We keep getting asked to find live power cables buried in the seabed, and the survey crews want one small machine that does it from a modest boat. So I need a tethered underwater vehicle, work class but at the compact end, carrying two three-axis electric-field sensors. Their centres should sit at least 0.5 m ahead of the nose and 0.7 m apart, with 0.4 m or more between the electrodes of each axis. When there's no cable job, the sensors come off and it takes a 25 kg payload underneath. We'd build about 12 a year. It's a premium product: a lost day at sea costs the customer more than a better part does.

It works at 500 m in salt water. The body has to fit a launch frame 1.25 m long, 0.9 m wide and 0.6 m high; with sensors on, keep it inside 2.2 by 1.5 m. No more than 130 kg in air. A deck crane lifts it by one point, so allow twice its weight for the swell, and it should hang within 5 degrees of level with either load. In the water it floats level, up to 1 kg light. The pilot needs control in all six directions, with 550 N ahead and 350 N sideways. He also needs lights, a forward view, a camera that tilts from straight up to straight down, and navigation good enough to map a cable.

The deck unit exists: it holds 300 V DC at the vehicle behind a 40 A breaker and has the stop button. The tether exists too: 18 mm, with a strength member, earth and a data pair. Its 12 mm inner tail mustn't flex tighter than 80 mm radius. The tether may lead off forward, up or aft. Expect knocks against the ship's side, and a technician must reach the electronics' plugs on deck without taking the frame apart.

## Design

I start with what the brief fixes: 50 bar outside, 40 A inside, one lifting point, and sensors that dislike metal and current. Twelve vehicles a year pay for no moulds, so, circuit boards apart, everything I make is sawn, routed, turned, milled, laser-cut or printed in nylon powder.

**Six directions on 40 amps**

Four level thrusters stand at the corners, 35 degrees off the centreline. At 235 N each they give 4 × 235 × cos 35° = 770 N ahead and 539 N sideways in free water. At 45 degrees the two would be equal, but a survey runs mostly ahead.

For heave, pitch and roll I weigh four vertical thrusters against three. A motor draws 3.3 A rated and, at 6.4 N·m against 4.3, about 4.9 A at peak. Eight motors and the 1 A converter would peak at 40.3 A, over the breaker's rating; seven stay under 36 A. So I take three: one on the centreline forward, two aft, canted 20 degrees.

The propeller is 149 mm in a 152 mm nozzle. The ideal power for 235 N from that disc is about 430 W; the motor gives 4.3 N·m at 1,900 rpm, or 856 W, which leaves half for losses. The drive is direct, with no gearbox. A dry motor would need a shaft seal good for 50 bar. I fill the motor with oil instead, and a sprung diaphragm keeps it 0.25 to 0.5 bar above the sea. One carbon face seal then holds only that difference at any depth. Two 6001 bearings carry the 12 mm shaft, each taking thrust in one direction. The driver sits in the tail cap, so one cable per thruster brings power, earth and data.

**Frame, floats and dry electronics**

The bottom plate is 20 mm HDPE, which neither corrodes nor minds a knock. Above it a 6 mm aluminium deck stands on five acetal posts. Slotted HDPE plates guard the corners.

One float over the whole top would trap everything beneath it. I split it into two foam halves 84 mm apart, with the lifting structure between them. Each half comes off with four M8 screws and bares its electronics housing's plugs. The foam must be a syntactic grade that stands 50 bar; it is routed and pocketed from below.

Two housings lie across the vehicle in the floats' arches: power to starboard, control to port. Their 6061 tubes are 134 mm across and turned to a 4 mm wall between thicker ends, so the hoop stress is 5 MPa × 67 / 4 = 84 MPa against a yield of about 240. A smaller housing on the bottom plate records the sensors, inboard of the starboard bow jet. The 300 V, 24 V and 15 V sockets have different noses and contacts, so no plug goes home in a socket of another voltage. Anodising is masked at the joints of thrusters, housings, spine and beams, so earth and zinc anodes reach them.

**One ring, and a tether that leads anywhere**

The vehicle comes to about 115 kg in air with syntactic foam, so I size the lift for 2,700 N, or 2.4 times its weight. The ring's swivel screws into a milled fork, pinned between two 10 mm aluminium spine plates. Each fork ear carries 1,350 N through (32 − 12.1) × 6 mm, which is 11 MPa, and the 12 mm pins see 12 MPa in shear. The deck alone is too limber to carry the load out to the posts, so two 45 mm high beams lie across it. If the beam nearer the pin takes two thirds of the lift, each end carries 900 N; at the inner screw hole, 265 mm from the end screw, that is about 110 MPa without the deck's help.

The pin is over the centre of mass with the sensors on. Taking them off moves the centre aft, so the spine has a second hole 76 mm further back. A sliding lifting point would do the same, but it could be left in the wrong place or jam with salt.

A fixed tether anchor would bend the tether sharply when it leads aft. I use an arm that swings 160 degrees on two stub pins. The strength member is potted in a socket at its end, so no pull reaches a connector. Stub pins, rather than one through pin, leave the middle free: the 12 mm tail hangs between the spine plates, through the swivel's fork and past an acetal roller to a flared clamp.

**Holding the sensors away from the metal**

Each sensor is a cross of three electrode pairs, 470 mm face to face, with titanium discs on PVC bodies. The cross centres are 585 mm ahead of the nose and 840 mm apart. One central boom would be twisted by any knock on a cross 420 mm off its axis; two booms 340 mm apart take that as a couple. Aluminium tube would be stiff, but it conducts and would distort the field being measured. The booms are therefore 40 mm square glass-fibre phenolic tube, 4 mm thick, and the bolts at the crosses are nylon. With 5 kg at each cross and 2.4 g, the drilled section at the root sees about 15 MPa. Two steel bolts hold each root through a glued solid core. Foam fills the rest and takes weight off the nose in water. Four pods on the booms hold the amplifiers, close to the electrodes.

**Seeing and navigating**

An inertial navigator and a Doppler log share one doweled plate, so their alignment survives a refit. A depth sensor and an acoustic beacon complete the fix. The nose has a lamp and a fixed camera, with a floodlight at each bow corner. The tilting camera is balanced about its axis: even 0.4 kg at 30 mm asks 0.12 N·m, and the bought actuator gives 2.

**Building and servicing**

Thrusters and housings are closed and tested on the bench. The bottom plate gets its stern guard posts, saddles, booms, level thrusters and instruments. The deck is built aside with its posts, spine, housings and vertical thrusters, lowered on and screwed from below. Then come swivel, tow arm, corner plates, crosses and the rest of the harness, and the floats last. Cables drop through edged deck windows, and the thrusters unplug at their own ends.

**Check against the brief**

- Sensors: met, at 585 mm ahead, 840 mm apart and 470 mm span, against 500, 700 and 400. The amplifiers' noise floor is untested and will limit how deep a cable we find.
- Body: met as drawn, at about 1,113 × 791 × 517 mm with arm and ring down, measured over the stern thrusters' anodes, in a frame of 1,250 × 900 × 600. With sensors it is about 1,930 × 1,310 mm of 2,200 × 1,500, met. Moving the tilting camera lengthens the body, so its fit in the launch frame must be checked again.
- Mass: 100 kg was my first allowance; about 115 kg is the estimate with syntactic foam. Under 130 kg, to be weighed.
- Lift: missed as drawn, for want of brackets at the beams' ends, and to be proof-loaded once they are in. The load I size for is 2.4 times the weight, and still 2.1 times at 130 kg with the payload. From the aft hole the rear beam may carry all of it, at about 160 MPa, and I have no sum for the deck between beams and posts. The bare deck mustn't carry the lift there: brackets, sized before the proof load, have to join the beams' ends to the posts, at some cost in weight.
- Hanging: level with sensors and about 4 degrees nose up without, by estimate; to be tested. Changing holes means taking the tow arm off, since its cheeks keep the fork's pins in.
- Floating: estimated 0.6 kg light and within 3 degrees, with one lead weight on the port quarter; to be tested. The brackets, the camera's guard and foam lost to the inlet's elbow plug could use up that 0.6 kg, so as they are drawn the floats' pockets must get shallower to keep it. The pockets lie aft of the lifting pin and most of the new weight ahead of it, which together push the nose down, so the lead on the quarter must grow to match.
- Payload: met in air, with 25 kg on six M6 bushes (at 2.4 g, 98 N each, or 0.22 MPa on the HDPE thread); missed in part in the water. There, removing the sensor gear and the trim weight frees only 6 kg of lift, so a heavier payload must bring its own foam.
- Thrust: to be tested. The aft wells' perforated ducts stand in about a quarter of each stern thruster's stream, and posts and fairing catch about 15 per cent of the bow jets. I expect about 615 N ahead and 430 N sideways, less what reversing costs: to push ahead, the stern propellers run backwards and draw in at the nozzles' narrow ends. Reverse thrust must be measured before release; under 550 N ahead or 350 N sideways, the nozzles need a rounded lip at both ends. Six directions of control: met.
- 500 m: the aluminium tubes meet it by calculation, at 84 MPa and with buckling near 250 bar against 50. So do the blind caps' 14 mm floors, at 1.24 × 5 × (59 / 14)² = 110 MPa. Bought lamps, cameras and connectors must be ordered for that depth. The acetal pods see about 30 MPa and may creep, so pods and electrodes need a long pressure soak, and thicker walls if they shrink. Against salt there are zinc anodes; their life and their field at the sensors have to be worked out.
- Power: met at the rating, about 24 A of the breaker's 40. The peak is under 36 A by torque alone, without the windings' extra heat, and the drivers could pass 7 × 6 + 1 = 43 A. Their limits must be set to hold the total under 40 A.
- Camera tilt: missed in part. It turns 90 degrees each way and looks down through a window in the bottom plate, but straight up it faces the deck. The tilt unit must move, with a guard, ahead of the nose, where the launch frame leaves 137 mm; the booms may have to grow to keep the sensors 0.5 m off. Lights, forward view and navigation are fitted; mapping accuracy is to be tested.
- Tether: missed in part. It leads forward, up and aft. The moving tail keeps about 100 mm radius, to be proved on a mock-up. Turned back within the spine's length, the fixed run would bend to about 70 mm behind the clamp, under the 80 mm allowed. It therefore loops 55 mm past the spine's aft end, between the floats, and bends to about 81 mm. At the inlet plug it still bends to 45 mm. An 80 mm bend there would end between the spine plates, in the moving tail's way, so an elbow plug must make that turn, which may cost some foam.
- Access: met for both large housings, with four screws a side from below, the outer one reached aslant through the bottom plate. The logger's plugs lie under the deck, by a 66 mm gap between post and duct; reach there must be tried, and the logger moved if it fails.
- Knocks: to be tested. The crosses stand 260 mm outside the bottom plate's sides and get hit first; what they bear has to be worked out, and a guard drawn if that's too little. The lowest electrodes hang 250 mm below the bottom plate, so on deck the vehicle must stand on something higher. Loose timbers could let 115 kg tip onto a technician reaching beneath. With the sensors on, the centre of mass lies 190 mm behind the front edge of a timber set just aft of the booms, and the crosses 805 mm ahead of it, so 115 × 190 / 805 = 27 kg leant on them would tip it. Each vehicle therefore needs a timber cradle, not drawn yet, that is lashed to the ship's deck: two bearers 300 mm high and 100 mm wide, bolted to two runners, one just aft of the booms and one under the stern post. The front bearer would cover the driver hole of one float screw a side, 48 mm behind its front edge. A notch at each, 80 mm wide and cut 70 mm deep into the bearer's rear face over its whole height, leaves room for a ratchet. Four more lashings hold the vehicle down, through the corner plates' slots and round the posts behind them.
- Cost: not costed.

The model below still lacks the brackets, the camera's new place, the inlet's elbow plug, and the floats' changed pockets and lead. I won't release it for building before these are drawn, nor for sea without the cradle.

design.py (build123d, millimetres) builds the pieces and their assembly, and ends with product, the parts list, where each made piece names the folder of its shop programs. Its other words: bodies: what moves as one, the first standing still; joins: how the copies of a body hold; joints: a tree, each at 0 in the pose drawn; after: joints that move first; holds_by: the pair that keeps a setting, or hand, or load; stops: copies that meet at the end of a range; cables: drawn only; order: each copy with the way it comes from, and how far; show: about six seconds of the product at work; yearly: how many are made in a year; spec: the ratings, loads, sizes and flows of such a product; drives: what moves each axis; tools: tool points with their payload; balances: it walks, flies, swims or balances. Part 1 of 4:

FILE: design.py
"""A tethered seven-thruster underwater vehicle with two three-axis electric-field sensors on a boom. x is forward, y to port."""
import math
from collections import defaultdict
from functools import cache

from build123d import *


LENGTH, WIDTH = 1100, 790
PORT, STARBOARD = 1, -1
SIDES = (STARBOARD, PORT)

# Threads
UNF_3_4, UNF_7_16, UNF_5_16 = 19.05, 11.11, 7.94  # 3/4-16 of the tether's inlet, 7/16-20 of micro bulkhead connectors, 5/16-24 of the oil port
PITCH = {3: 0.5, 4: 0.7, 5: 0.8, 6: 1, 8: 1.25, 10: 1.5, 12: 1.75, UNF_3_4: 1.588, UNF_7_16: 1.27, UNF_5_16: 1.058}
CLEAR = {3: 3.4, 4: 4.5, 5: 5.5, 6: 6.6, 8: 9, 10: 11}
HEAD = {3: 5.5, 4: 7, 5: 8.5, 6: 10, 8: 13, 10: 16}
CORD, GROOVE_W, GROOVE_DEPTH = 2.5, 3.4, 2  # O-rings, squeezed by a fifth
WASHERS = {4: (4.3, 9, 0.8), 5: (5.3, 10, 1), 6: (6.4, 12, 1.6), 8: (8.4, 16, 1.6)}  # bore, outside, thickness
WIDE_WASHER, PLATE_WASHER = (8.4, 24, 2), (9, 30, 3)
TOOTHED = {3: ("Toothed washer M3", (3.2, 6, 0.4)), 4: ("Toothed washer", (4.3, 8, 0.5)), 5: ("Toothed washer M5", (5.3, 10, 0.6))}
BUTTON_HEAD = {4: (7.6, 2.2), 6: (10.5, 3.3)}
INSERT_L, LUG_T = 10, 0.8
BUSH_D, BUSH_L = 10, 14  # steel M6 thread bushes, M10 outside, wherever a screw goes into the HDPE plate
DOWEL_D, DOWEL_L, DOWEL_SEAT, KEY_L = 6, 28, 12, 12  # dowels in the bottom plate, and short ones as keys
DOWEL_TIGHT, DOWEL_HOLE = DOWEL_D - 0.1, DOWEL_D + 0.1
PRINT_PLAY = 0.6  # in every seat of a sintered piece

# Frame
KEEL, PLATE_T, KEEL_RECESS = 250, 20, 10
FLOOR = KEEL + PLATE_T
DECK_T, DECK_TOP = 6, 470
DECK_Z = DECK_TOP - DECK_T
CORNERS = {"bow": (345, 28, 1), "stern": (-364, 37, -1)}  # where the corner leaves the side, its angle, its way
CORNER_L, CORNER_T, CORNER_START, CORNER_TOP = 222, 12, 30, 515
CORNER_SCREWS = ((45, 330), (45, 410), (100, 260), (195, 260))
CORNER_SLOTS = (((92, 310), (76, 385)), ((128, 310), (104, 415)), ((164, 310), (136, 415)))
POST_W, POST_T, POST_PITCH = 60, 25, 30
POST_H, GUARD_H, POST_HEAD_H = DECK_Z - FLOOR, 285, 86
MID_POST, STERN_POST_X = (12, 374), -330
PLATE_WINDOWS = ((160, 0, 110, 190), (145, 162, 160, 64), (-55, 172, 70, 120), (-8, 297, 84, 90), (12, 0, 96, 120), (-278, 68, 144, 70), (-440, 0, 140, 170), (485, 0, 60, 180))  # on both sides
QUARTER_WINDOW = ((-292, 362), (-324, 362), (-460, 258), (-375, 135), (-112, 135), (-112, 205), (-172, 188), (-250, 220), (-292, 272))  # under a stern thruster
DECK_WINDOWS = ((163, 85, 112, 84), (163, 272, 64, 36), (10, 110, 120, 130), (-284, 58, 56, 44), (-90, 72, 50, 56), (350, 180, 70, 56), (300, 262, 64, 60))  # on both sides
PORT_PLATE_WINDOWS, PORT_DECK_WINDOW = ((145, 190, 160, 120), (160, 320, 190, 80)), (28, 250, 80, 110)  # where logger and beacon stand to starboard
SPINE_T, SPINE_GAP, SPINE_TOP, SPINE_AFT, SPINE_FORE = 10, 28, 660, -290, 246  # two plates, with the tether's tail and the swivel's fork between them
SPINE_W, SPINE_Y = SPINE_GAP + 2 * SPINE_T, (SPINE_GAP + SPINE_T) / 2
SPINE_SCREWS, STRIP_SCREWS = (-281, -101, 74, 116, 217), (-230, 10)
SPINE_WINDOWS, SPINE_LINTEL = ((-272, -110, 482), (-92, 38, 482), (54, 108, 532), (124, 209, 482)), 638  # aft edge, fore edge, sill
BEAM_X, BEAM_T, BEAM_H, BEAM_END_H, BEAM_L, BEAM_SCREWS = (95, 231), 10, 45, 22, 680, (60, 200, 325)  # they carry the deck out to the posts when the vehicle hangs
PAYLOAD_AT = [(x, y) for x in (-70, 0, 70) for y in (-90, 90)]  # M6 from below
STRIP_PINS, STRIP_PIN_D, STRIP_PIN_L = (88, 234), 10, 80  # they join the two plates and carry the top strip's tines
STRIP_PIN_Z = SPINE_TOP - STRIP_PIN_D / 2
ANODE_AT, ANODE_T, EDGING_T, EDGING_LIP = (-347, 50), 15, 1.2, 2.5
HULL_ANODE_D, HULL_ANODE_T = 32, 10  # one on each thruster and housing, on a screw in a bare thread

# Float
FLOAT_TOP, FLOAT_GAP = 676, 84
FLOAT_SECTION = ((FLOAT_GAP / 2, DECK_TOP), (FLOAT_GAP / 2, FLOAT_TOP), (272, FLOAT_TOP, 60), (412, 618, 50), (346, DECK_TOP))
FLOAT_SHEER = ((-550, 400), (550, 400), (550, 603), (440, 666, 150), (180, 680), (-410, 680), (-525, 628), (-550, 592))
FACETS = (((361, -390, 612), (550, -203, 566), (550, -184, 603)),  # bow corner
          ((-300, -390, 614), (-368, -272, 676), (-550, -212, 592)),  # quarter
          ((-426, -213, 670), (-259, -54, 676), (-550, -205, 594)),  # stern notch
          ((-400, -272, 678), (300, -130, 676), (400, -290, 645)))  # crown
BOW_UNDERCUT = ((237, -390, 577), (361, -390, 612), (550, -42, 492))
STERN_UNDERCUT = ((-300, -390, 614), (-550, -212, 588), (-80, -365, 535))
SKIRT = ((212, -268, 0), (513, -125, 0), (513, -125, 100))
STERN_STEP = ((-58, 0, 470), (-58, 100, 470), (-86, 0, 535))
WELL_D, BOW_WELL_X, CANT, CANT_X, CANT_Y = 176, 340, 20, -172, 146
ARCH_X, ARCH_Z, ARCH_R, ARCH_FLARE, LINER_T, LINER_GAP, LINER_END = 163, 562, 73, 10, 4, 0.05, 545
BEACON_AT, BEACON_WELL_D, BEACON_FLOOR, BEACON_BORE, COLLAR_T = (15, -228), 124, 656, 76, 12
BEACON_D, BEACON_SHOULDER = 72, 658
FLASHER_AT, FLASHER_D, FLASHER_FLOOR = (270, -182), 76, 636
ANCHORS, ANCHOR_D, ANCHOR_L, ANCHOR_GROOVES = ((-225, 66), (-32, 266), (282, 165), (450, 112)), 20, 30, (7, 17)
# Pockets under each float: roof, outline. They open to the inner face and hold no air; the gallery clears the canted thruster, so that the float lifts straight off
GALLERY_ROOF, POCKET_R = 582, 15
FLOAT_POCKETS = ((545, ((-405, 20), (-300, 20), (-300, 290, POCKET_R), (-530, 190, POCKET_R), (-530, 155, POCKET_R))),
                 (GALLERY_ROOF, ((-325, 20), (-250, 20), (-250, 88, 10), (-200, 88, 10), (-200, 20), (-45, 20), (-45, 200, POCKET_R), (CANT_X, 200), (CANT_X, 235), (-282, 235, 10), (-282, 320, POCKET_R), (-500, 205, POCKET_R))),
                 (625, ((-298, 20), (-270, 20), (-270, 104, POCKET_R), (-284, 130, 10), (-284, 296, POCKET_R), (-460, 215, POCKET_R), (-298, 53, 10))))
FLOAT_BAYS = {STARBOARD: ((-80, 20), (50, 20), (50, 110, POCKET_R), (-80, 110)),  # the gallery's fore end; to starboard the foam stays, to carry beacon and logger
              PORT: ((-60, 20), (50, 20), (50, 315, POCKET_R), (-5, 315, POCKET_R), (-5, 240, 10), (-60, 240, POCKET_R))}
STRIP_W, STRIP_RECESS = FLOAT_GAP - 2, 8
NOSE_PROFILE = ((405, DECK_TOP), (405, 669), (445, 663, 60), (505, 630, 60), (550, 622, 10), (550, 492, 6), (513, DECK_TOP))
NOSE_EYES, NOSE_SCREWS, NOSE_CABLE_X = (592, 530), ((492, -26), (492, 26)), 449
NOSE_CABLE_D, NOSE_COLLAR_D = 25, 29  # one lead's moulded plug passes beside the other lead; the collar lines the deck's hole, so that both bear on nylon
EYE_D, EYE_L, EYE_PITCH = 50, 66, 26  # lamps and cameras

# Thrusters: z runs from the propeller's middle, and the motor lies toward -z
NOZZLE_D, NOZZLE_BORE, NOZZLE_L, PROPELLER_D, HUB_D, BLADES = 168, 152, 80, 149, 40, 6
BLADE_SECTIONS = ((16, 26, 7), (34, 42, 5), (55, 58, 3.6), (78, 70, 2.4))  # radius, chord, thickness
PROPELLER_PITCH = 150
BODY_D, BODY_BORE, STATOR_D, BODY_PCD = 85, 69, 68, 77
TUBE_FRONT, TUBE_BACK, TAIL_END, FLANGE_T = -62, -170, -200, 6
STATOR_FRONT, STATOR_L, ROTOR_D, ROTOR_L, ROTOR_BORE = -80, 60, 40, 50, 16
SHAFT_D, HUB_BORE, SHAFT_CONE, SHAFT_END, CROSS_PIN_Z = 12, 10, (-30, -24), 14, -16  # the seal's bellows passes clear of the pin's hole and rides up the cone
BEARING_D, BEARING_W, FRONT_BEARING, BACK_BEARING = 28, 8, -74, -152  # 6001
BOSS_D, BOSS_END = 36, -40
# One face seal, carbon on silicon carbide. The oil reaches it through the open front bearing, so at any depth it holds only the compensator's 0.5 bar, and nothing rubs on the shaft
SEAL_D, SEAL_FACE, SEAT_D, SEAT_BORE, SEAT_L = 24, -53, 26, 13, 8
BELLOWS_BORE = 11.6  # 3 % under the shaft, so that the rubber grips it and drives the carbon
WAIST_D, WAIST = 77, (-100, -79)
NOSE_SCREW_ANGLE, SLEEVE_D = 20, 6  # the nose cap has screws of its own; the nozzle's bear on steel sleeves
PLATE_BACK, RIB_D, DRIVER_PITCH, MOTOR_WIRE_R = -156, 62, 40, 23
END_FLOAT, TAIL_GAP = 0.2, 0.15  # behind the back bearing; under the tail cap's flange, so that its spigot clamps the bearing plate
THRUSTER_PORT_Z, THRUSTER_PORT_R, OIL_PORT_R, TAIL_SCREW_Z, TAIL_FLOOR = -182, 41, 37.5, -178, 10
# The compensator is filled to mid-stroke and gives 10 cm3 each way: the oil shrinks by 2.3 on a dive and swells by 8 in 60 K
DIAPHRAGM_D, DIAPHRAGM_RIM, DIAPHRAGM_T, DIAPHRAGM_SEAT, STROKE = 48, 56, 1, 0.8, 7
PISTON_D, PISTON_L, PISTON_HEAD, SPRING_SEAT_D = 40, 12, 3, 33
SPRING_D, SPRING_WIRE, SPRING_FREE, SPRING_FITTED = 32, 2.2, 43, 21  # 2.6 N/mm: the oil stands 0.25 to 0.5 bar above the sea
VENT_COVER_D, VENT_COVER_T, VENT_COVER_PCD, VENT_CUP_D, VENT_CUP_L, VENT_PCD = 68, 4, 62, 54, 30, 42
VECTOR_ANGLE, BOW_THRUSTER, STERN_THRUSTER = 35, (335, 256, 378), (-356, 243, 440)
BOW_VERTICAL_Z, CANTED_DEPTH = 579, 116
SADDLE_T, SADDLE_WALL, SADDLE_EAR, SADDLE_PITCH, SADDLE_FOOT, SADDLE_Z, CANTED_SADDLE_Z = 30, 9, 68, 120, 60, -116, -130
FLANGE_SCREW_L = 30  # ISO 7380-2 M6: its flange spreads the pull on the acetal cap
KEY_Z, KEY_DEPTH = (SADDLE_Z + CANTED_SADDLE_Z) / 2, 4  # a dowel in the saddle's cap takes thrust and torque from the tube
STAY_U, STAY_W, STAY_DROP, SADDLE_DOWELS = 86, 28, 27, (-10, 10)  # a level saddle's arm, which is screwed to the deck
DECK_SADDLE_SCREWS = [(x, y) for x in (206, 240) for y in (-29, 29)]
WEDGE_T, WEDGE_SCREWS = 13.5, (-106, -146)
CANTED_SCREWS = [(x, y) for x in (-28, 28) for y in (-60, -105)]
DUCT_WALL, DUCT_TOP, DUCT_HOLE, DUCT_COLUMNS, DUCT_ROWS, DUCT_TAB = 3, 462, 9, 36, 10, 100
DUCT_Y = CANT_Y + (FLOAT_TOP - FLOOR) * math.tan(math.radians(CANT))

# Pressure housings: z runs inward from the connector cap's seat
HOUSING = {"d": 134, "bore": 118, "length": 190, "cap": 10, "screws": 6, "ports": range(134, 440, 34), "port_pcd": 94, "vent": (18, 31)}
LOGGER = {"d": 96, "bore": 80, "length": 118, "cap": 10, "screws": 4, "ports": range(0, 360, 72), "port_pcd": 48, "vent": (20, 0)}
INLET_AT, LOGGER_ANODE, LOGGER_EARTH, DIGITISER_STEM, FAIRING_L, FAIRING_T = (0, 40), (-23, 0), (-30, 0), 20, 50, 2.5
PROBE_D, PROBE_T, PROBE_AT, LOGGER_PROBE_AT = 6, 3, (16, -51), (-10, -31)  # leak probes, low on the connector caps
SPIGOT_L, CAP_GROOVES, CAP_FLOOR = 16, (4.7, 10.7), 4
TUBE_WALL, TUBE_END = 4, 22  # between the ends that take seals and screws; at 50 bar the wall bears 84 MPa, and it buckles at 250 bar
EARTH_STUD, EARTH_BAR, EARTH_BAR_Y, EARTH_BAR_PITCH, WAY_PITCH = (-20, 26), (70, 9, 8), -23, 62, 6  # on the connector cap's bare inner face
CHOPPER, CHOPPER_Y, CHOPPER_PITCH = (70, 28, 24), 47, 56  # under the rack
HOUSING_Y, CRADLE_Y, BAND_Y, CRADLE_W, BAND_W, BAND_SPAN = 182, (202, 328), (232, 302), 100, 14, 86
RACK_T, RACK_BEND, RACK_W, RACK_DROP, RACK_START, RACK_END, TONGUE_W, RACK_SCREW = 4, 4, 100, 14, 44, 170, 44, 13  # the tongue leads 20 W into the cap
BOARD_W, BOARD_L, BOARD_T, BOARD_HOLE_INSET, STANDOFF_D, STANDOFF_L = 96, 120, 1.6, 5, 4.2, 12
BOARD_Z = (RACK_START + RACK_END) / 2
CONVERTER, COMPUTER, MODULE_PITCH = (57.9, 61, 12.7), (62, 86, 20), (48.3, 50.8)  # case and holes of a half-brick converter
TERMINAL_X, FUSED_ROWS, SWITCHED_ROWS = 40, (35, 18, 1, -16), (42, 24, 6, -12, -30)  # on the boards, with y toward the connector cap
HEADER_PITCH = 7.62
# The logger lies inboard of the starboard bow thruster's jet, and bed and chock lie under it; how far in the logger lies, and the bed's screws
LOGGER_AT, LOGGER_BANDS, BED_SCREWS = (35, -250, 324), (106,), ((50, 35), (140, -35))
BED_W, BED_H, BED_FOOT = 90, 18, 8
CHOCK_X, CHOCK_Y, CHOCK_L, CHOCK_H, CHOCK_PITCH, CHOCK_RIB = 185, -328, 100, 36, 70, 5

# Instruments
NAV_X, LOG_X, NAV_SCREWS = 25, -130, [(x, y) for x in (-185, -62) for y in (-55, 55)]
NAV_SPACER = 10  # it keeps the velocity log inside the keel
NAV_DOWELS, NAVIGATOR_KEYS = [(-188, 0), (80, 0)], [(NAV_X, y) for y in (-48, 48)]  # they keep the heading at a refit
NAV_Z = FLOOR + NAV_SPACER
BRACKET_T, NAVIGATOR_FOOT, NAVIGATOR_PITCH, LOG_D, LOG_PITCH = 9.5, 10, 104, 90, 60
TILT_AT, TILT_FACE, TILT_PCD, OUTPUT_PITCH, TILT_SCREWS = (478, 0, 405), 50, 42, 16, ((464, 66), (492, 66))
LAMP_FRONT, LAMP_L, LAMP_SEAT, LAMP_Z, LAMP_SPACER = 222, 124, 135, 492, 12

# Tow arm
TOW_PIN, TOW_PIN_D, TOW_BUSH_D, CHEEK_T, CHEEK_R = (150, 722), 16, 22, 8, 42
TOW_RANGE, TOW_PLAY, SIDE_PLATE_T = 160, 0.5, 3  # it trails aft until its socket lies on the spine
PIN_FLANGE, PIN_FLANGE_T, PIN_PITCH, DOME_D, DOME_H = 40, 3, 30, 30, 4  # a stub pin in each cheek leaves the middle free for the tail
INDEX_R, INDEX_HOLES, INDEX_STEP = 34, 7, 15
TOW_SOCKET_X, TOW_SOCKET_Z, TOW_SOCKET, TOW_BOLTS = 225, 732, (80, 52, 52), ((245, 751), (285, 713))
SWIVEL_AT, TETHER_D = (140, 693), 18  # the swivel's fork is pinned over the centre of mass of vehicle and boom, behind the tow cheeks
AFT_HOLE = (64, SWIVEL_AT[1])  # with the boom off, a shoulder screw ISO 7379 12 x 50 pins the fork here instead
SWIVEL_PIN_D, SWIVEL_SEAT_D, SWIVEL_PIN_PLAY = 12, 16, 0.3  # in the fork, in the spine, and to the tow cheek
FORK_W, FORK_H, FORK_BORE, FORK_EAR, FORK_THROAT = SPINE_GAP - 1, 32, SWIVEL_PIN_D + 0.1, 6, 52  # the tether's tail passes between its ears
STUD_D, STUD_L, BARREL_D, BARREL_FLATS, BARREL, RING_AT, SWIVEL_RANGE = 12, 24, 34, 30, (118, 152), 188, 134
# The tail hangs free for 520 mm between socket and clamp and passes under the pins: at every angle of the arm it bends no tighter than about R100, and it slides on nothing
TAIL, TAIL_CLAMP_X, TAIL_Z, TAIL_SQUEEZE, TAIL_GRIP, TAIL_FLARE, TAIL_BEND, TAIL_CLAMP_PITCH = 12, -180, 486, 0.8, 30, 35, 100, 19
ROLLER_D, ROLLER_L, LUG_AFT = 32, SPINE_GAP - 1, AFT_HOLE[0] - 24
JOINER_D, JOINER_L, JOINER_X, JOINER_Z, TIE_HOLE_Z = 26, 110, -130, 634, 650  # the tether parts here, under the top strip

# Boom and sensors
BOOM_W, BOOM_WALL, BOOM_Y, BOOM_TOP, BOOM_AFT, BOOM_FORE, BOOM_BOLTS = 40, 4, 170, 182, 335, 1170, (365, 500)
CROSSBAR_H, CROSSBAR_L, CARRIER_X, CARRIER_L = 30, 390, 1060, 960
CROSS_X, CROSS_Y, SPAN, ARM_W, ARM_WALL = 1135, 420, 470, 25, 2.5
CROSS_Z = SPAN / 2
DISC_D, DISC_T, ELECTRODE_D, ELECTRODE_FLANGE, ELECTRODE_L, ELECTRODE_RING = 70, 5, 50, 7, 68, 40
AIR_ROOM = (14, 36, 48)  # inside, outside and depth of the sealed room behind each disc, which lightens the boom in water
ARM_L = SPAN - 2 * (DISC_T + ELECTRODE_FLANGE)
RAIL_BOLTS = (CARRIER_X - CROSS_X, -ARM_W, CROSS_X - CARRIER_X)
POD_D, POD_RIM, POD_L, POD_BORE, POD_LEDGE, POD_PCD, LID_W, LID_T, LID_PORT_R = 66, 72, 80, 54, 45, 63, 64, 10, 17
TOP_POD_X, SIDE_POD_X, SIDE_POD_RISE, COUPLER_X, PREAMP_D, PREAMP_PITCH = 815, 685, 14, 595, 53, 44
TIE_W, TIE_T = 4.8, 1.2

# Connectors: each voltage has its own nose and contacts, so that no plug goes home in another's socket
SOCKET_L, SOCKET_FLATS, INLET_L, INLET_FLATS, STUB_L, PORT_THREAD_L = 38, 18, 50, 27, 22, 12
PLUG_SIZES = {"Inlet plug": (20, 26, 40), "Plug": (13, 20, 24), "Signal plug": (14.5, 14, 24), "Pod plug": (11.5, 17, 24), "Log plug": (9, 12, 24), "Lead plug": (10, 20, 50)}  # nose, the socket's depth, length

DOWN = (Align.CENTER, Align.CENTER, Align.MAX)
UP = (Align.CENTER, Align.CENTER, Align.MIN)


def sin(angle):
    return math.sin(math.radians(angle))


def cos(angle):
    return math.cos(math.radians(angle))


def outline(plane, corners):
    """A sketch through corners (u, v); a third value rounds that corner, or chamfers it if negative."""
    points = [c[:2] for c in corners]
    clockwise = sum(a[0] * b[1] - a[1] * b[0] for a, b in zip(points, points[1:] + points[:1])) < 0
    with BuildSketch(plane) as sketch:
        Polygon(*(points[::-1] if clockwise else points), align=None)
        for u, v, size in (c for c in corners if len(c) > 2):
            vertex = sketch.vertices().sort_by_distance((u, v, 0))[0]
            if size > 0:
                fillet(vertex, size)
            else:
                chamfer(vertex, -size)
    return sketch.sketch


def half_section(*corners):
    """The sketch for a revolve about Z, from corners (diameter, z) as in outline."""
    return outline(Plane.XZ, [(c[0] / 2, *c[1:]) for c in corners])


def groove(bore, z):
    """The corners of an O-ring groove in a spigot for that bore, toward +z."""
    return [(bore - 0.1, z - GROOVE_W / 2), (bore - 2 * GROOVE_DEPTH, z - GROOVE_W / 2), (bore - 2 * GROOVE_DEPTH, z + GROOVE_W / 2), (bore - 0.1, z + GROOVE_W / 2)]


def mirrored(corners):
    """A whole outline from its half with v > 0."""
    return [*corners, *((c[0], -c[1], *c[2:]) for c in corners[::-1])]


def drill(d, depth):
    Cylinder(d / 2, depth, align=DOWN, mode=Mode.SUBTRACT)


def tap(d, depth):
    """A blind thread, with its pilot hole three pitches deeper."""
    drill(d, depth)
    drill(round(d - PITCH[d], 1), depth + 3 * PITCH[d])


def facing(point, way, across=None):
    """The place at point whose z is way."""
    return Plane(point, x_dir=across, z_dir=way).location


def circle_of(count, d, z=0, start=0):
    return [Rot(0, 0, start + 360 * k / count) * Pos(d / 2, 0, z) for k in range(count)]


FLIP = Rot(180, 0, 0)


def corner(end, side, along, inward, z):
    """A place on a cut corner of the frame, with x along the corner's outer face."""
    x, angle, way = CORNERS[end]
    point = (x + way * (along * cos(angle) - inward * sin(angle)), side * (WIDTH / 2 - along * sin(angle) - inward * cos(angle)), z)
    return facing(point, (0, 0, 1), (way * cos(angle), -side * sin(angle), 0))


def corner_face(end, side, along, inward, z):
    """The same place with z pointing out of the frame."""
    _, angle, way = CORNERS[end]
    return facing(corner(end, side, along, inward, z).position, (way * sin(angle), side * cos(angle), 0), (0, 0, 1))


def xy(place):
    return place.position.X, place.position.Y


def well(side):
    """The mouth of a canted well, with z along its axis and y outboard."""
    return facing((CANT_X, side * CANT_Y, FLOAT_TOP), (0, -side * sin(CANT), cos(CANT)), (side, 0, 0))


def level_thruster(end, side):
    """The place of a level thruster, with y up."""
    (x, y, z), way = {"bow": (BOW_THRUSTER, -1), "stern": (STERN_THRUSTER, 1)}[end]
    axis = Vector(way * cos(VECTOR_ANGLE), side * sin(VECTOR_ANGLE), 0)
    return facing((x, side * y, z), axis, Vector(0, 0, 1).cross(axis))


def level_saddle(end, side):
    """The place of its saddle, with x inboard."""
    return level_thruster(end, side) * Pos(0, 0, SADDLE_Z) * Rot(0, 0 if side * CORNERS[end][2] > 0 else 180, 0)


def under_saddles(*across):
    return [xy(level_saddle(end, side) * Pos(u, 0, 0)) for end in CORNERS for side in SIDES for u in across]


def corner_post(end, side):
    return corner(end, side, POST_W / 2, CORNER_T + POST_T / 2, FLOOR)


def post_screws(posts):
    return [xy(post * Pos(x, 0, 0)) for post in posts for x in (-POST_PITCH / 2, POST_PITCH / 2)]


def both_sides(points):
    return [(x, side * y) for side in SIDES for x, y in points]


BOW_POSTS, GUARD_POSTS = ([corner_post(end, side) for side in SIDES] for end in CORNERS)
INNER_POSTS = [*(Pos(MID_POST[0], side * MID_POST[1], FLOOR) for side in SIDES), Pos(STERN_POST_X, 0, FLOOR)]
DUCT_SCREWS = both_sides([(CANT_X + x, DUCT_Y) for x in (-DUCT_TAB, DUCT_TAB)])
CRADLE_SCREWS = both_sides([(ARCH_X + x, y) for y in CRADLE_Y for x in (-38, 38)])
CHOCK_SCREWS = [(CHOCK_X + x, CHOCK_Y - 25) for x in (-CHOCK_PITCH / 2, CHOCK_PITCH / 2)]
BEACON_SCREWS = [(BEACON_AT[0] + x, BEACON_AT[1]) for x in (-22, 22)]
SADDLE_FEET, SADDLE_STAYS = under_saddles(-SADDLE_FOOT / 2, SADDLE_FOOT / 2), under_saddles(STAY_U)
BEAM_FIXINGS = both_sides([(x, y) for x in BEAM_X for y in BEAM_SCREWS])
SPINE_FIXINGS = both_sides([(x, SPINE_Y) for x in SPINE_SCREWS])
TAIL_CLAMP_SCREWS = both_sides([(TAIL_CLAMP_X, TAIL_CLAMP_PITCH / 2)])
BOND_AT = (ARCH_X - 7, 146)  # a strap from each housing to the deck
DOWELS = [*map(xy, BOW_POSTS + GUARD_POSTS + INNER_POSTS), *under_saddles(*SADDLE_DOWELS), *NAV_DOWELS]
STAY_EYE_X, STAY_X = 532, 1095
# One weight on the port quarter balances logger and beacon: in the sea the vehicle lies level within 3 degrees and a little light
TRIM_SIZE, TRIM_AT, TRIM_PITCH = (44, 70, 46), (-512, 213), 36
TRIM_SCREWS = [(TRIM_AT[0], TRIM_AT[1] + way * TRIM_PITCH / 2) for way in (-1, 1)]
LOGGER_SCREWS = [*((x, LOGGER_AT[1] + y) for x, y in BED_SCREWS), *CHOCK_SCREWS]
FLOOR_BUSHES = [*DUCT_SCREWS, *NAV_SCREWS, *LOGGER_SCREWS, *TRIM_SCREWS]
EDGE_BUSHES = [corner_face(end, side, s, CORNER_T, z) for end in CORNERS for side in SIDES for s, z in CORNER_SCREWS if z < FLOOR]


# ---- Float
# Its facets meet in sharp edges

def beyond(a, b, c):
    """The plane through three points that faces away from the starboard float's middle."""
    normal = (Vector(b) - Vector(a)).cross(Vector(c) - Vector(a))
    return Plane(a, z_dir=normal if normal.dot(Vector(100, -150, 600) - Vector(a)) < 0 else -normal)


def undercut(roof, wall, radius):
    """The room under a slanted roof and outside a wall, rounded between them."""
    with BuildPart() as room:
        with Locations((0, 0, DECK_TOP)):
            Box(2 * LENGTH, 2 * WIDTH, 1000)
        for plane in (roof, wall):
            split(bisect_by=plane, keep=Keep.TOP)
        fillet([e for e in room.edges() if all(abs(p.to_local_coords(e.center()).Z) < 0.001 for p in (roof, wall))], radius)
    return room.part


def arch(radius):
    with BuildSketch(Plane.XZ) as sketch:
        with Locations((ARCH_X, ARCH_Z)):
            Circle(radius)
            u, v = radius * cos(ARCH_FLARE), radius * sin(ARCH_FLARE)
            Polygon((u, v), (-u, v), (-u - 150 * sin(ARCH_FLARE), v - 150 * cos(ARCH_FLARE)), (u + 150 * sin(ARCH_FLARE), v - 150 * cos(ARCH_FLARE)), align=None)
    return sketch.sketch


def float_section():
    return outline(Plane.YZ, [(-c[0], *c[1:]) for c in FLOAT_SECTION])


def bow_undercut():
    room = undercut(beyond(*BOW_UNDERCUT), beyond(*SKIRT), 12)
    with BuildPart() as part:
        add(room)
        split(bisect_by=Plane.YZ.offset(ARCH_X), keep=Keep.TOP)
    return part.part


@cache
def float_half():
    cheek = bow_undercut()
    chin, quarter = undercut(beyond(*BOW_UNDERCUT), Plane.YZ.offset(SKIRT[1][0]), 12), undercut(beyond(*STERN_UNDERCUT), beyond(*STERN_STEP), 30)
    with BuildPart() as part:
        extrude(float_section(), LENGTH / 2, both=True)
        extrude(outline(Plane.XZ, FLOAT_SHEER), WIDTH, mode=Mode.INTERSECT)
        for facet in FACETS:
            split(bisect_by=beyond(*facet), keep=Keep.BOTTOM)
        add([cheek, chin, quarter], mode=Mode.SUBTRACT)
        with Locations(Pos(BOW_WELL_X, 0, FLOAT_TOP), well(STARBOARD)):
            Cylinder(WELL_D / 2, 700, mode=Mode.SUBTRACT)
        extrude(arch(ARCH_R), WIDTH, mode=Mode.SUBTRACT)
        with Locations(*(Pos(x, -y, DECK_TOP) * FLIP for x, y in ANCHORS)):
            drill(ANCHOR_D + 0.2, ANCHOR_L)
    return part.part


def float_pockets(side):
    return [(roof, [(c[0], side * c[1], *c[2:]) for c in corners]) for roof, corners in (*FLOAT_POCKETS, (GALLERY_ROOF, FLOAT_BAYS[side]))]


def hollow_float(side):
    for roof, corners in float_pockets(side):
        extrude(outline(Plane.XY.offset(DECK_TOP), corners), roof - DECK_TOP, mode=Mode.SUBTRACT)


def make_starboard_float():
    with BuildPart() as part:
        add(float_half())
        hollow_float(STARBOARD)
        with Locations((*BEACON_AT, FLOAT_TOP)):
            drill(BEACON_WELL_D, FLOAT_TOP - BEACON_FLOOR)
            drill(BEACON_BORE, FLOAT_TOP - DECK_TOP)
        with Locations((*FLASHER_AT, FLOAT_TOP)):
            drill(FLASHER_D, FLOAT_TOP - FLASHER_FLOOR)
    return part.part


def make_port_float():
    half = mirror(float_half(), Plane.XZ)
    with BuildPart() as part:
        add(half)
        hollow_float(PORT)
    return part.part


def make_float_anchor():
    ribs = [c for z in ANCHOR_GROOVES for c in ((ANCHOR_D, z), (ANCHOR_D - 4, z), (ANCHOR_D - 4, z + 4), (ANCHOR_D, z + 4))]
    with BuildPart() as part:
        revolve(half_section((0, 0), (ANCHOR_D, 0, -0.5), *ribs, (ANCHOR_D, ANCHOR_L, -1), (0, ANCHOR_L)))
        with Locations(FLIP):
            tap(8, 18)
    return part.part


def make_arch_liner():
    cheek = bow_undercut()
    with BuildPart() as part:
        extrude(arch(ARCH_R - LINER_GAP), WIDTH / 2 + 5)
        extrude(arch(ARCH_R - LINER_T), WIDTH, mode=Mode.SUBTRACT)
        extrude(float_section(), LENGTH / 2, both=True, mode=Mode.INTERSECT)
        split(bisect_by=Plane.XZ.offset(270), keep=Keep.TOP)
        split(bisect_by=Plane.XY.offset(DECK_TOP + 1), keep=Keep.TOP)  # the float alone stands on the deck
        add(cheek, mode=Mode.SUBTRACT)
        with Locations((ARCH_X + ARCH_R, 0, LINER_END)):
            Box(ARCH_R, WIDTH, ARCH_Z - DECK_TOP, align=DOWN, mode=Mode.SUBTRACT)
    return part.part


def make_port_arch_liner():
    liner = mirror(make_arch_liner(), Plane.XZ)
    with BuildPart() as part:
        add(liner)
    return part.part


def make_beacon_collar():
    # It stays in the float, and passes over the beacon when that is lifted
    with BuildPart() as part:
        revolve(half_section((BEACON_D + 1, 0, -0.5), (BEACON_WELL_D - 1, 0, -1), (BEACON_WELL_D - 1, COLLAR_T, -1), (BEACON_D + 1, COLLAR_T, -0.5)))
    return part.part


def make_top_strip():
    with BuildPart() as part:
        extrude(outline(Plane.XZ, [(SPINE_AFT, SPINE_TOP), (SPINE_FORE + 4, SPINE_TOP), (SPINE_FORE + 4, FLOAT_TOP), (SPINE_AFT + 32, FLOAT_TOP), (SPINE_AFT, SPINE_TOP + 3)]), STRIP_W / 2, both=True)
        with BuildSketch(Plane.XY.offset(SPINE_TOP)):
            with Locations((SPINE_FORE, 0)):
                RectangleRounded(2 * (SPINE_FORE - LUG_AFT + 6), SPINE_W + 1, 5)
        extrude(amount=FLOAT_TOP - SPINE_TOP, mode=Mode.SUBTRACT)
        with Locations(*((x, side * SPINE_Y, FLOAT_TOP) for x in STRIP_SCREWS for side in SIDES)):
            CounterBoreHole(CLEAR[5] / 2, 5.5, STRIP_RECESS)
    return part.part


def make_nose_strip():
    wall, seat = 4, LENGTH / 2 - EYE_L
    profile = outline(Plane.XZ, NOSE_PROFILE)
    with BuildPart() as room:
        extrude(outline(Plane.XZ, [(405, DECK_TOP + INSERT_L), (405, 664), (445, 657, 60), (503, 625, 60), (546, 617, 6), (546, 495), (521, DECK_TOP + INSERT_L)]), STRIP_W, both=True)
        with Locations((BOW_WELL_X, 0, DECK_TOP)):
            Cylinder(WELL_D / 2 + wall, 500, mode=Mode.SUBTRACT)
        for z in NOSE_EYES:
            with Locations(((seat - wall + LENGTH / 2) / 2, 0, z)):
                Box(EYE_L + wall, EYE_D + 2 * wall, EYE_D + 2 * wall, mode=Mode.SUBTRACT)
    with BuildPart() as part:
        extrude(profile, STRIP_W / 2, both=True)
        with Locations((BOW_WELL_X, 0, DECK_TOP)):
            Cylinder(WELL_D / 2, 500, mode=Mode.SUBTRACT)
        add(room.part, mode=Mode.SUBTRACT)
        for z in NOSE_EYES:
            with Locations(facing((LENGTH / 2, 0, z), (1, 0, 0))):
                drill(EYE_D + PRINT_PLAY, EYE_L)
                drill(20, EYE_L + wall)
            with Locations(*(facing((seat + EYE_L / 2 + x, -EYE_D / 2 - wall, z), (0, -1, 0)) for x in (-EYE_PITCH / 2, EYE_PITCH / 2))):
                drill(CLEAR[5], 2 * wall)
        with Locations(*(Pos(x, y, DECK_TOP) * FLIP for x, y in NOSE_SCREWS)):
            drill(7, INSERT_L)
        with Locations((NOSE_CABLE_X, 0, DECK_TOP)):
            Cylinder(NOSE_COLLAR_D / 2, DECK_T, align=DOWN)
        with Locations((NOSE_CABLE_X, 0, DECK_TOP + INSERT_L)):
            drill(NOSE_CABLE_D, INSERT_L + DECK_T)
        fillet(part.edges().group_by(Axis.Z)[0], 0.8)
    return part.part


# ---- Frame

WINDOW_R = 15


def windows(rows, *port):
    """The windows of both sides, and more to port."""
    with BuildSketch() as sketch:
        for x, y, w, h in (*rows, *((x, -y, w, h) for x, y, w, h in rows if y), *port):
            with Locations((x, y)):
                RectangleRounded(w, h, WINDOW_R)
    return sketch.sketch


def make_bottom_plate():
    edge = {end: (x - way * CORNER_T / sin(angle), WIDTH / 2) for end, (x, angle, way) in CORNERS.items()}
    tip = {end: xy(corner(end, PORT, CORNER_L, CORNER_T, 0)) for end in CORNERS}
    with BuildPart() as part:
        extrude(outline(Plane.XY, mirrored([tip["bow"], edge["bow"], edge["stern"], tip["stern"]])), PLATE_T)
        extrude(windows(PLATE_WINDOWS, *PORT_PLATE_WINDOWS), PLATE_T, mode=Mode.SUBTRACT)
        for side in SIDES:
            extrude(outline(Plane.XY, [(x, side * y, WINDOW_R) for x, y in QUARTER_WINDOW]), PLATE_T, mode=Mode.SUBTRACT)
        with Locations((BOW_WELL_X, 0)):
            Hole(WELL_D / 2)
        with Locations(*both_sides([(CANT_X, DUCT_Y)])):
            Hole(WELL_D / 2 - 6)
        with Locations((LOG_X, 0)):
            Hole(LOG_D / 2 + 3)
        with Locations(*(Pos(x, y) * FLIP for x, y in post_screws(BOW_POSTS + GUARD_POSTS + INNER_POSTS))):
            CounterBoreHole(CLEAR[8] / 2, 9, KEEL_RECESS)
        with Locations(*(Pos(x, y) * FLIP for x, y in SADDLE_FEET)):
            CounterBoreHole(CLEAR[8] / 2, 13, KEEL_RECESS)
        with Locations(*SADDLE_STAYS, *both_sides(ANCHORS[2:])):
            Hole(8)  # for the driver
        with Locations(*((x, y, PLATE_T) for x, y in DOWELS)):
            drill(DOWEL_TIGHT, DOWEL_SEAT)
        with Locations(*both_sides([(x, BOOM_Y) for x in BOOM_BOLTS])):
            Hole(CLEAR[8] / 2)
        with Locations(*FLOOR_BUSHES, *PAYLOAD_AT):
            Hole(BUSH_D / 2)
        with Locations(*(Pos(0, 0, -KEEL) * p for p in EDGE_BUSHES)):
            tap(BUSH_D, BUSH_L + 4)
    return part.part


LAMP_SCREWS = [(LAMP_SEAT + x, LAMP_Z) for x in (-EYE_PITCH / 2, EYE_PITCH / 2)]


def make_corner_plate():
    with BuildPart() as part:
        with BuildSketch(Plane.XZ):
            add(outline(Plane.XY, [(CORNER_START, KEEL), (CORNER_L, KEEL, 6), (CORNER_L, 315, 30), (166, CORNER_TOP, 14), (CORNER_START, CORNER_TOP, 6)]))
            for low, high in CORNER_SLOTS:
                SlotCenterPoint((Vector(low) + Vector(high)) / 2, high, 20, mode=Mode.SUBTRACT)
            with Locations(*CORNER_SCREWS):
                Circle(CLEAR[6] / 2, mode=Mode.SUBTRACT)
            with Locations(*LAMP_SCREWS):
                Circle(CLEAR[5] / 2, mode=Mode.SUBTRACT)
        extrude(amount=CORNER_T / 2, both=True)
    return part.part


def post(height, tapped_ends):
    with BuildPart() as part:
        Box(POST_W, POST_T, height, align=UP)
        with Locations(*(end * Pos(x, 0, 0) for end in tapped_ends for x in (-POST_PITCH / 2, POST_PITCH / 2))):
            tap(8, 26)
        with Locations(FLIP):
            drill(DOWEL_HOLE, DOWEL_L - DOWEL_SEAT + 1)
        with Locations(*(facing((s - POST_W / 2, -POST_T / 2, z - FLOOR), (0, -1, 0)) for s, z in CORNER_SCREWS if z > FLOOR)):
            drill(6, POST_T)
    return part.part


def make_post():
    return post(POST_H, [FLIP, Pos(0, 0, POST_H)])


def make_guard_post():
    return post(GUARD_H, [FLIP])


def make_post_head():
    with BuildPart() as part:
        Box(POST_W, POST_T, POST_HEAD_H, align=UP)
        with Locations(*((x, 0, POST_HEAD_H) for x in (-POST_PITCH / 2, POST_PITCH / 2))):
            Hole(CLEAR[8] / 2)
    return part.part


def make_deck():
    arm = [(*xy(corner("bow", PORT, s, inward, 0)), 5) for s, inward in ((POST_W + 4, 48), (POST_W + 4, CORNER_T + 1), (-4, CORNER_T + 1))]
    tab = [(*xy(level_saddle("stern", PORT) * Pos(STAY_U + u, 0, w * SADDLE_T / 2)), 8) for u, w in ((24, -1), (-13, -1), (-13, 1), (64, 1))]
    edge = [(STAY_EYE_X + 15, 16, 12), (508, 24, 8), (508, 88, 15), (465, 135, 15), (405, 155, 15), (403, 205, 15), (385, 225, 30), *arm, (300, 345, 20), (50, 345, 8), (50, 388, 6), (-26, 388, 6), (-26, 345, 8), (-52, 300, 20), (-52, 215, 20), (-68, 180, 30), (-120, 120, 30), (-225, 120, 20), (-250, tab[0][1], 20), *tab]
    with BuildPart() as part:
        with BuildSketch():
            add(outline(Plane.XY, mirrored(edge)))
            add(windows(DECK_WINDOWS, PORT_DECK_WINDOW), mode=Mode.SUBTRACT)
            with Locations(*both_sides([(ARCH_X + x * (BAND_SPAN / 2 + 6), y) for x in (-1, 1) for y in BAND_Y])):
                RectangleRounded(12, BAND_W + 6, 3, mode=Mode.SUBTRACT)
            holes = {WELL_D: [(BOW_WELL_X, 0)], NOSE_COLLAR_D + 1: [(NOSE_CABLE_X, 0)], 22: [BEACON_AT], 15: [(STAY_EYE_X, 0)], CLEAR[5]: BEACON_SCREWS + BEAM_FIXINGS + SPINE_FIXINGS, CLEAR[6]: [*CRADLE_SCREWS, *NOSE_SCREWS],
                     CLEAR[8]: [*post_screws(BOW_POSTS + INNER_POSTS), *both_sides(ANCHORS)], 4: TAIL_CLAMP_SCREWS + both_sides([BOND_AT]),
                     6: DECK_SADDLE_SCREWS + SADDLE_STAYS, 5: [*both_sides([(CANT_X + x, y) for x, y in CANTED_SCREWS]), *TILT_SCREWS, *both_sides([ANODE_AT])]}
            for d, points in holes.items():
                with Locations(*points):
                    Circle(d / 2, mode=Mode.SUBTRACT)
        extrude(amount=DECK_T)
    return part.part


def swung(x, z):
    """Where a point of the tow arm lies at the end of its swing."""
    u, v = x - TOW_PIN[0], z - TOW_PIN[1]
    return TOW_PIN[0] + u * cos(TOW_RANGE) - v * sin(TOW_RANGE), TOW_PIN[1] + u * sin(TOW_RANGE) + v * cos(TOW_RANGE)

def make_spine():
    (x, z), rest, notch, half = TOW_PIN, TOW_SOCKET_Z - TOW_SOCKET[2] / 2, DECK_TOP + BEAM_H + 0.5, BEAM_T / 2 + 0.5
    near, far = (swung(TOW_SOCKET_X + u, rest + TOW_SOCKET[2]) for u in (-6, 18))  # the seat on which the trailing arm's socket lands
    foot = [(SPINE_AFT, DECK_TOP), (BEAM_X[0] - half, DECK_TOP), (BEAM_X[0] - half, notch), (BEAM_X[0] + half, notch), (BEAM_X[0] + half, DECK_TOP), (BEAM_X[1] - half, DECK_TOP), (BEAM_X[1] - half, notch), (SPINE_FORE, notch)]
    edge = [*foot, (SPINE_FORE, rest, 4), (TOW_SOCKET_X - 3, rest, 4), (TOW_SOCKET_X - 3, SPINE_TOP, 18), (x + 32, SPINE_TOP, 18), (x + 32, z + 30, 29), (x - 32, z + 30, 24),
            (x - 32, near[1], 10), near, (*far, 3), (LUG_AFT, AFT_HOLE[1], 20), (LUG_AFT, SPINE_TOP), (SPINE_AFT + 10, SPINE_TOP, 10), (SPINE_AFT, 600, 30)]
    with BuildPart() as part:
        with BuildSketch(Plane.XZ):
            add(outline(Plane.XY, edge))
            for aft, fore, sill in SPINE_WINDOWS:
                with Locations((aft, sill)):
                    RectangleRounded(fore - aft, SPINE_LINTEL - sill, WINDOW_R, align=Align.MIN, mode=Mode.SUBTRACT)
            for centre, d in ((TOW_PIN, TOW_BUSH_D), (SWIVEL_AT, SWIVEL_SEAT_D), (AFT_HOLE, SWIVEL_PIN_D), ((JOINER_X, TIE_HOLE_Z), CLEAR[8]), *(((x, STRIP_PIN_Z), STRIP_PIN_D) for x in STRIP_PINS)):
                with Locations(centre):
                    Circle(d / 2, mode=Mode.SUBTRACT)
        extrude(amount=SPINE_T / 2, both=True)
        with Locations(*(Pos(x, 0, DECK_TOP) * FLIP for x in SPINE_SCREWS)):
            tap(5, 16)
        with Locations(*((x, 0, SPINE_TOP) for x in STRIP_SCREWS)):
            tap(5, 13)
    return part.part


def make_deck_beam():
    end, crest = BEAM_L / 2, BEAM_SCREWS[0]
    with BuildPart() as part:
        extrude(outline(Plane.XY, [(-end, 0), (end, 0), (end, BEAM_END_H, 6), (crest, BEAM_H), (-crest, BEAM_H), (-end, BEAM_END_H, 6)]), BEAM_T)
        with Locations(*(facing((side * u, 0, BEAM_T / 2), (0, -1, 0)) for side in SIDES for u in BEAM_SCREWS)):
            tap(5, 13)
    return part.part


def make_duct():
    radius, height = WELL_D / 2, DUCT_TOP - FLOOR
    axis = Rot(-CANT, 0, 0)
    with BuildPart() as part:
        with Locations(axis):
            Cylinder(radius, 3 * height)
        with Locations((0, 0, 0)):
            Box(400, 400, height, align=UP, mode=Mode.INTERSECT)
        with BuildSketch():
            SlotCenterToCenter(2 * DUCT_TAB, 22)
        extrude(amount=6)
        with Locations((-DUCT_TAB, 0), (DUCT_TAB, 0)):
            Hole(CLEAR[6] / 2)
        with Locations(axis):
            Cylinder(radius - DUCT_WALL, 3 * height, mode=Mode.SUBTRACT)
        holes = [(-90 + 360 / DUCT_COLUMNS * (k + row % 2 / 2), 10 + 12.5 * row) for row in range(DUCT_ROWS) for k in range(-9, 10 - row % 2)]
        with Locations(*(axis * facing((radius * cos(a), radius * sin(a), z + 12 + 32 * (1 + sin(a))), (cos(a), sin(a), 0)) for a, z in holes if z < 100 - 32 * (1 + sin(a)) or abs(a + 90) < 22)):
            Cylinder(DUCT_HOLE / 2, 4 * DUCT_WALL, mode=Mode.SUBTRACT)
        for angle, width, low in ((-135, 46, 130), (-45, 46, 130), (90, 40, 120)):  # for the plug and the saddle's web
            with BuildSketch(Plane(axis * facing((0, 0, low + 100), (cos(angle), sin(angle), 0), (0, 0, 1)))):
                SlotCenterToCenter(200 - width / 2, width)
            extrude(amount=WELL_D, mode=Mode.SUBTRACT)
    return part.part


# ---- Thruster
# An oil-filled direct drive, kept above sea pressure by a sprung diaphragm: motor, bearings, seals and driver
# The faces on which tube, caps, vent cover, anode and bearing plate meet are masked from the anodising, and one screw of each cap and cover has a toothed washer: earth and anode reach them all

def body_screws(z, start=45):
    return circle_of(4, BODY_PCD, z, start)


def make_motor_tube():
    rib = STATOR_FRONT - STATOR_L, BACK_BEARING + BEARING_W  # the stator lies against its front, the bearing plate against its back
    with BuildPart() as part:
        revolve(half_section((BODY_BORE, TUBE_BACK, -0.8), (BODY_D, TUBE_BACK, -0.3), (BODY_D, WAIST[0]), (WAIST_D, WAIST[0]), (WAIST_D, WAIST[1]), (BODY_D, WAIST[1]), (BODY_D, TUBE_FRONT, -0.3),
                             (BODY_BORE, TUBE_FRONT, -0.8), (BODY_BORE, STATOR_FRONT + 4), (STATOR_D, STATOR_FRONT + 2), (STATOR_D, rib[0]), (RIB_D, rib[0]), (RIB_D, rib[1]), (BODY_BORE, rib[1])))
        with Locations(*body_screws(TUBE_FRONT), *(p * FLIP for p in body_screws(TUBE_BACK))):
            tap(4, 10)
        with Locations(*body_screws(TUBE_FRONT, NOSE_SCREW_ANGLE)):
            tap(4, 12)
        with Locations(Rot(0, 0, 45) * facing((BODY_D / 2, 0, KEY_Z), (1, 0, 0))):
            drill(DOWEL_HOLE, KEY_DEPTH + 0.5)
    return part.part


NOSE_RING_Z, TAIL_RING_Z = TUBE_FRONT - 6, TUBE_BACK + 7


def make_nose_cap():
    face, seat, wall = TUBE_FRONT + FLANGE_T, FRONT_BEARING + BEARING_W, SEAL_FACE + SEAT_L
    bore = BEARING_D + 0.02  # H7: it slides over the standing ring, which retaining compound keeps from creeping; each bearing takes the thrust of one direction
    with BuildPart() as part:
        revolve(half_section((bore, FRONT_BEARING, -0.5), (BODY_BORE - 0.1, FRONT_BEARING, -1), *groove(BODY_BORE, NOSE_RING_Z), (BODY_BORE - 0.1, TUBE_FRONT), (BODY_D, TUBE_FRONT, -0.3), (BODY_D, face, -0.3), (BOSS_D, face),
                             (BOSS_D, BOSS_END, -0.8), (SHAFT_D + 4, BOSS_END), (SHAFT_D + 4, wall), (SEAT_D, wall), (SEAT_D, seat, -0.3), (bore, seat)))
        with Locations(*body_screws(face), *body_screws(face, NOSE_SCREW_ANGLE)):
            drill(CLEAR[4], FLANGE_T)
    return part.part


COVER_SCREWS = [p * FLIP for p in circle_of(4, VENT_COVER_PCD, TAIL_END)]
OIL_PORT = facing((-OIL_PORT_R, 0, THRUSTER_PORT_Z), (-1, 0, 0))


def make_tail_cap():
    seat, floor, flange = TAIL_END + DIAPHRAGM_SEAT, TAIL_END + TAIL_FLOOR, TUBE_BACK - TAIL_GAP
    with BuildPart() as part:
        revolve(half_section((DIAPHRAGM_D, seat, -0.6), (DIAPHRAGM_RIM + 0.4, seat), (DIAPHRAGM_RIM + 0.4, TAIL_END), (BODY_D, TAIL_END, 8), (BODY_D, flange, -0.3), (BODY_BORE - 0.1, flange),
                             *groove(BODY_BORE, TAIL_RING_Z), (BODY_BORE - 0.1, PLATE_BACK, -1), (58, PLATE_BACK, -0.5), (58, floor), (30, floor), (30, seat + STROKE), (DIAPHRAGM_D, seat + STROKE)))
        with Locations(*COVER_SCREWS):
            tap(3, 7)
        with BuildSketch(Plane.XY.offset(TAIL_SCREW_Z)):
            with PolarLocations(BODY_PCD / 2 + 5, 4, 45):
                SlotCenterToCenter(10, 10)
        extrude(amount=TAIL_END - TAIL_SCREW_Z, mode=Mode.SUBTRACT)
        with Locations(*body_screws(TUBE_BACK)):
            drill(CLEAR[4], TUBE_BACK - TAIL_SCREW_Z)
        with Locations(facing((BODY_D / 2, 0, THRUSTER_PORT_Z), (1, 0, 0))):
            drill(22, BODY_D / 2 - THRUSTER_PORT_R)
            drill(UNF_7_16, 20)
        with Locations(OIL_PORT):
            Cylinder(9, 10, align=UP, mode=Mode.SUBTRACT)
            drill(UNF_5_16, 12)
    return part.part


PISTON_Z = TAIL_END + DIAPHRAGM_SEAT - DIAPHRAGM_T  # its crown, at mid-stroke
CUP_STOP, CUP_FLOOR = TAIL_END - PISTON_Z + PISTON_L + STROKE, TAIL_END - PISTON_Z + PISTON_HEAD + SPRING_FITTED


def make_vent_cover():
    with BuildPart() as part:
        revolve(half_section((DIAPHRAGM_D, 0, -0.6), (VENT_COVER_D, 0, -0.3), (VENT_COVER_D, VENT_COVER_T, -0.3), (VENT_CUP_D, VENT_COVER_T), (VENT_CUP_D, VENT_CUP_L, -1), (0, VENT_CUP_L),
                             (0, CUP_FLOOR), (SPRING_SEAT_D, CUP_FLOOR), (SPRING_SEAT_D, CUP_STOP, -0.5), (DIAPHRAGM_D, CUP_STOP)))
        with Locations(*circle_of(4, VENT_COVER_PCD, VENT_COVER_T)):
            drill(CLEAR[3], VENT_COVER_T)
        with Locations(*circle_of(4, VENT_PCD, VENT_CUP_L, 45)):
            drill(4.5, VENT_CUP_L - CUP_STOP)
        with Locations((0, 0, VENT_CUP_L)):
            drill(4, VENT_CUP_L - CUP_FLOOR)
    return part.part


def make_compensator_piston():
    with BuildPart() as part:
        revolve(half_section((0, 0), (PISTON_D, 0, 1.5), (PISTON_D, PISTON_L, -0.5), (SPRING_SEAT_D, PISTON_L, -0.5), (SPRING_SEAT_D, PISTON_HEAD), (0, PISTON_HEAD)))
    return part.part


def make_bearing_plate():
    front = BACK_BEARING + BEARING_W
    with BuildPart() as part:
        revolve(half_section((22, PLATE_BACK), (BODY_BORE - 0.1, PLATE_BACK, -0.3), (BODY_BORE - 0.1, front, -0.5), (BEARING_D, front, -0.5), (BEARING_D, BACK_BEARING - END_FLOAT), (22, BACK_BEARING - END_FLOAT)))
        with Locations(*circle_of(2, DRIVER_PITCH, front, 90)):
            drill(3, front - PLATE_BACK)
        with Locations(*circle_of(2, 2 * MOTOR_WIRE_R, front)):
            drill(9, front - PLATE_BACK)
    return part.part


ROTOR_FRONT = STATOR_FRONT - (STATOR_L - ROTOR_L) / 2
JOURNAL_D, SEAL_LAND_D, HUB_SEAT_D, ROTOR_SEAT_D = SHAFT_D + 0.01, SHAFT_D - 0.02, HUB_BORE - 0.02, ROTOR_BORE - 0.04  # the rotor is bonded


def make_shaft():
    shoulder, land = BACK_BEARING + BEARING_W, FRONT_BEARING + BEARING_W + 1
    with BuildPart() as part:
        revolve(half_section((0, BACK_BEARING), (JOURNAL_D, BACK_BEARING, -0.6), (JOURNAL_D, shoulder), (ROTOR_SEAT_D, shoulder, -0.6), (ROTOR_SEAT_D, ROTOR_FRONT), (20, ROTOR_FRONT), (20, ROTOR_FRONT + 5),
                             (ROTOR_BORE, ROTOR_FRONT + 5), (ROTOR_BORE, FRONT_BEARING), (JOURNAL_D, FRONT_BEARING), (JOURNAL_D, land), (SEAL_LAND_D, land),
                             (SEAL_LAND_D, SHAFT_CONE[0]), (HUB_SEAT_D, SHAFT_CONE[1]), (HUB_SEAT_D, SHAFT_END, -0.5), (0, SHAFT_END)))
        with Locations((0, 0, SHAFT_END)):
            tap(5, 13)
        with Locations(facing((SHAFT_D, 0, CROSS_PIN_Z), (1, 0, 0))):
            drill(4, 2 * SHAFT_D)
    return part.part


NOZZLE_PILOT, PIN_SLOT = BOSS_D + 0.1, (25, 4.1, CROSS_PIN_Z + 22.3)


def make_nozzle():
    face, half = TUBE_FRONT + FLANGE_T, NOZZLE_L / 2
    with BuildPart() as part:
        revolve(half_section((NOZZLE_BORE, -half + 18, 40), (NOZZLE_D - 7, -half, 1.5), (NOZZLE_D, -half, 1.5), (NOZZLE_BORE + 8, -half + 20, 40), (NOZZLE_BORE + 9, half, 1), (NOZZLE_BORE + 4, half, 1), (NOZZLE_BORE, 16, 60)))
        revolve(half_section((NOZZLE_PILOT, face, -0.8), (BODY_D, face), (BODY_D, face + FLANGE_T, 8), (HUB_D + 2, -22), (16, -22), (16, BOSS_END), (NOZZLE_PILOT, BOSS_END)))
        for angle in range(0, 360, 90):
            extrude(outline(Plane.XZ.rotated((0, 0, angle)), [(24, face + 2), (40, face + 2), (NOZZLE_D / 2 - 3, -half + 3), (NOZZLE_BORE / 2 + 2, -22), (24, -32)]), 2.5, both=True)
        with BuildSketch(Plane.XY.offset(face + FLANGE_T)):
            with PolarLocations(BODY_PCD / 2 + 4, 4, 45):
                SlotCenterToCenter(8, 10)
        extrude(amount=20, mode=Mode.SUBTRACT)
        for angle, width in ((45, SLEEVE_D + 0.3), (NOSE_SCREW_ANGLE, 9)):  # for the sleeves, and round the heads of the nose cap's screws
            with BuildSketch(Plane.XY.offset(face)):
                with PolarLocations(BODY_PCD / 2 + 4, 4, angle):
                    SlotCenterToCenter(8, width)
            extrude(amount=FLANGE_T + 14, mode=Mode.SUBTRACT)
    return part.part


def propeller(hand):
    with BuildPart() as blade:
        for radius, chord, thickness in BLADE_SECTIONS:
            with BuildSketch(Plane.YZ.offset(radius)):
                Ellipse(chord / 2, thickness / 2, rotation=hand * math.degrees(math.atan(PROPELLER_PITCH / (2 * math.pi * radius))))
        loft()
        Cylinder(PROPELLER_D / 2, NOZZLE_L, mode=Mode.INTERSECT)
    with BuildPart() as part:
        revolve(half_section((0, -20), (HUB_D, -20), (HUB_D, 26, 13), (0, 26)))
        with PolarLocations(0, BLADES, 15):
            add(blade.part)
        with Locations(Pos(0, 0, -20) * FLIP):
            drill(HUB_BORE, SHAFT_END + 20)
        with BuildSketch(Plane.XY.offset(-20)):
            SlotCenterToCenter(*PIN_SLOT[:2])
        extrude(amount=PIN_SLOT[2], mode=Mode.SUBTRACT)
        with Locations((0, 0, 26)):
            CounterBoreHole(CLEAR[5] / 2, 5.5, 26 - SHAFT_END - 4)
    return part.part


def make_right_propeller():
    return propeller(1)


def make_left_propeller():
    return propeller(-1)
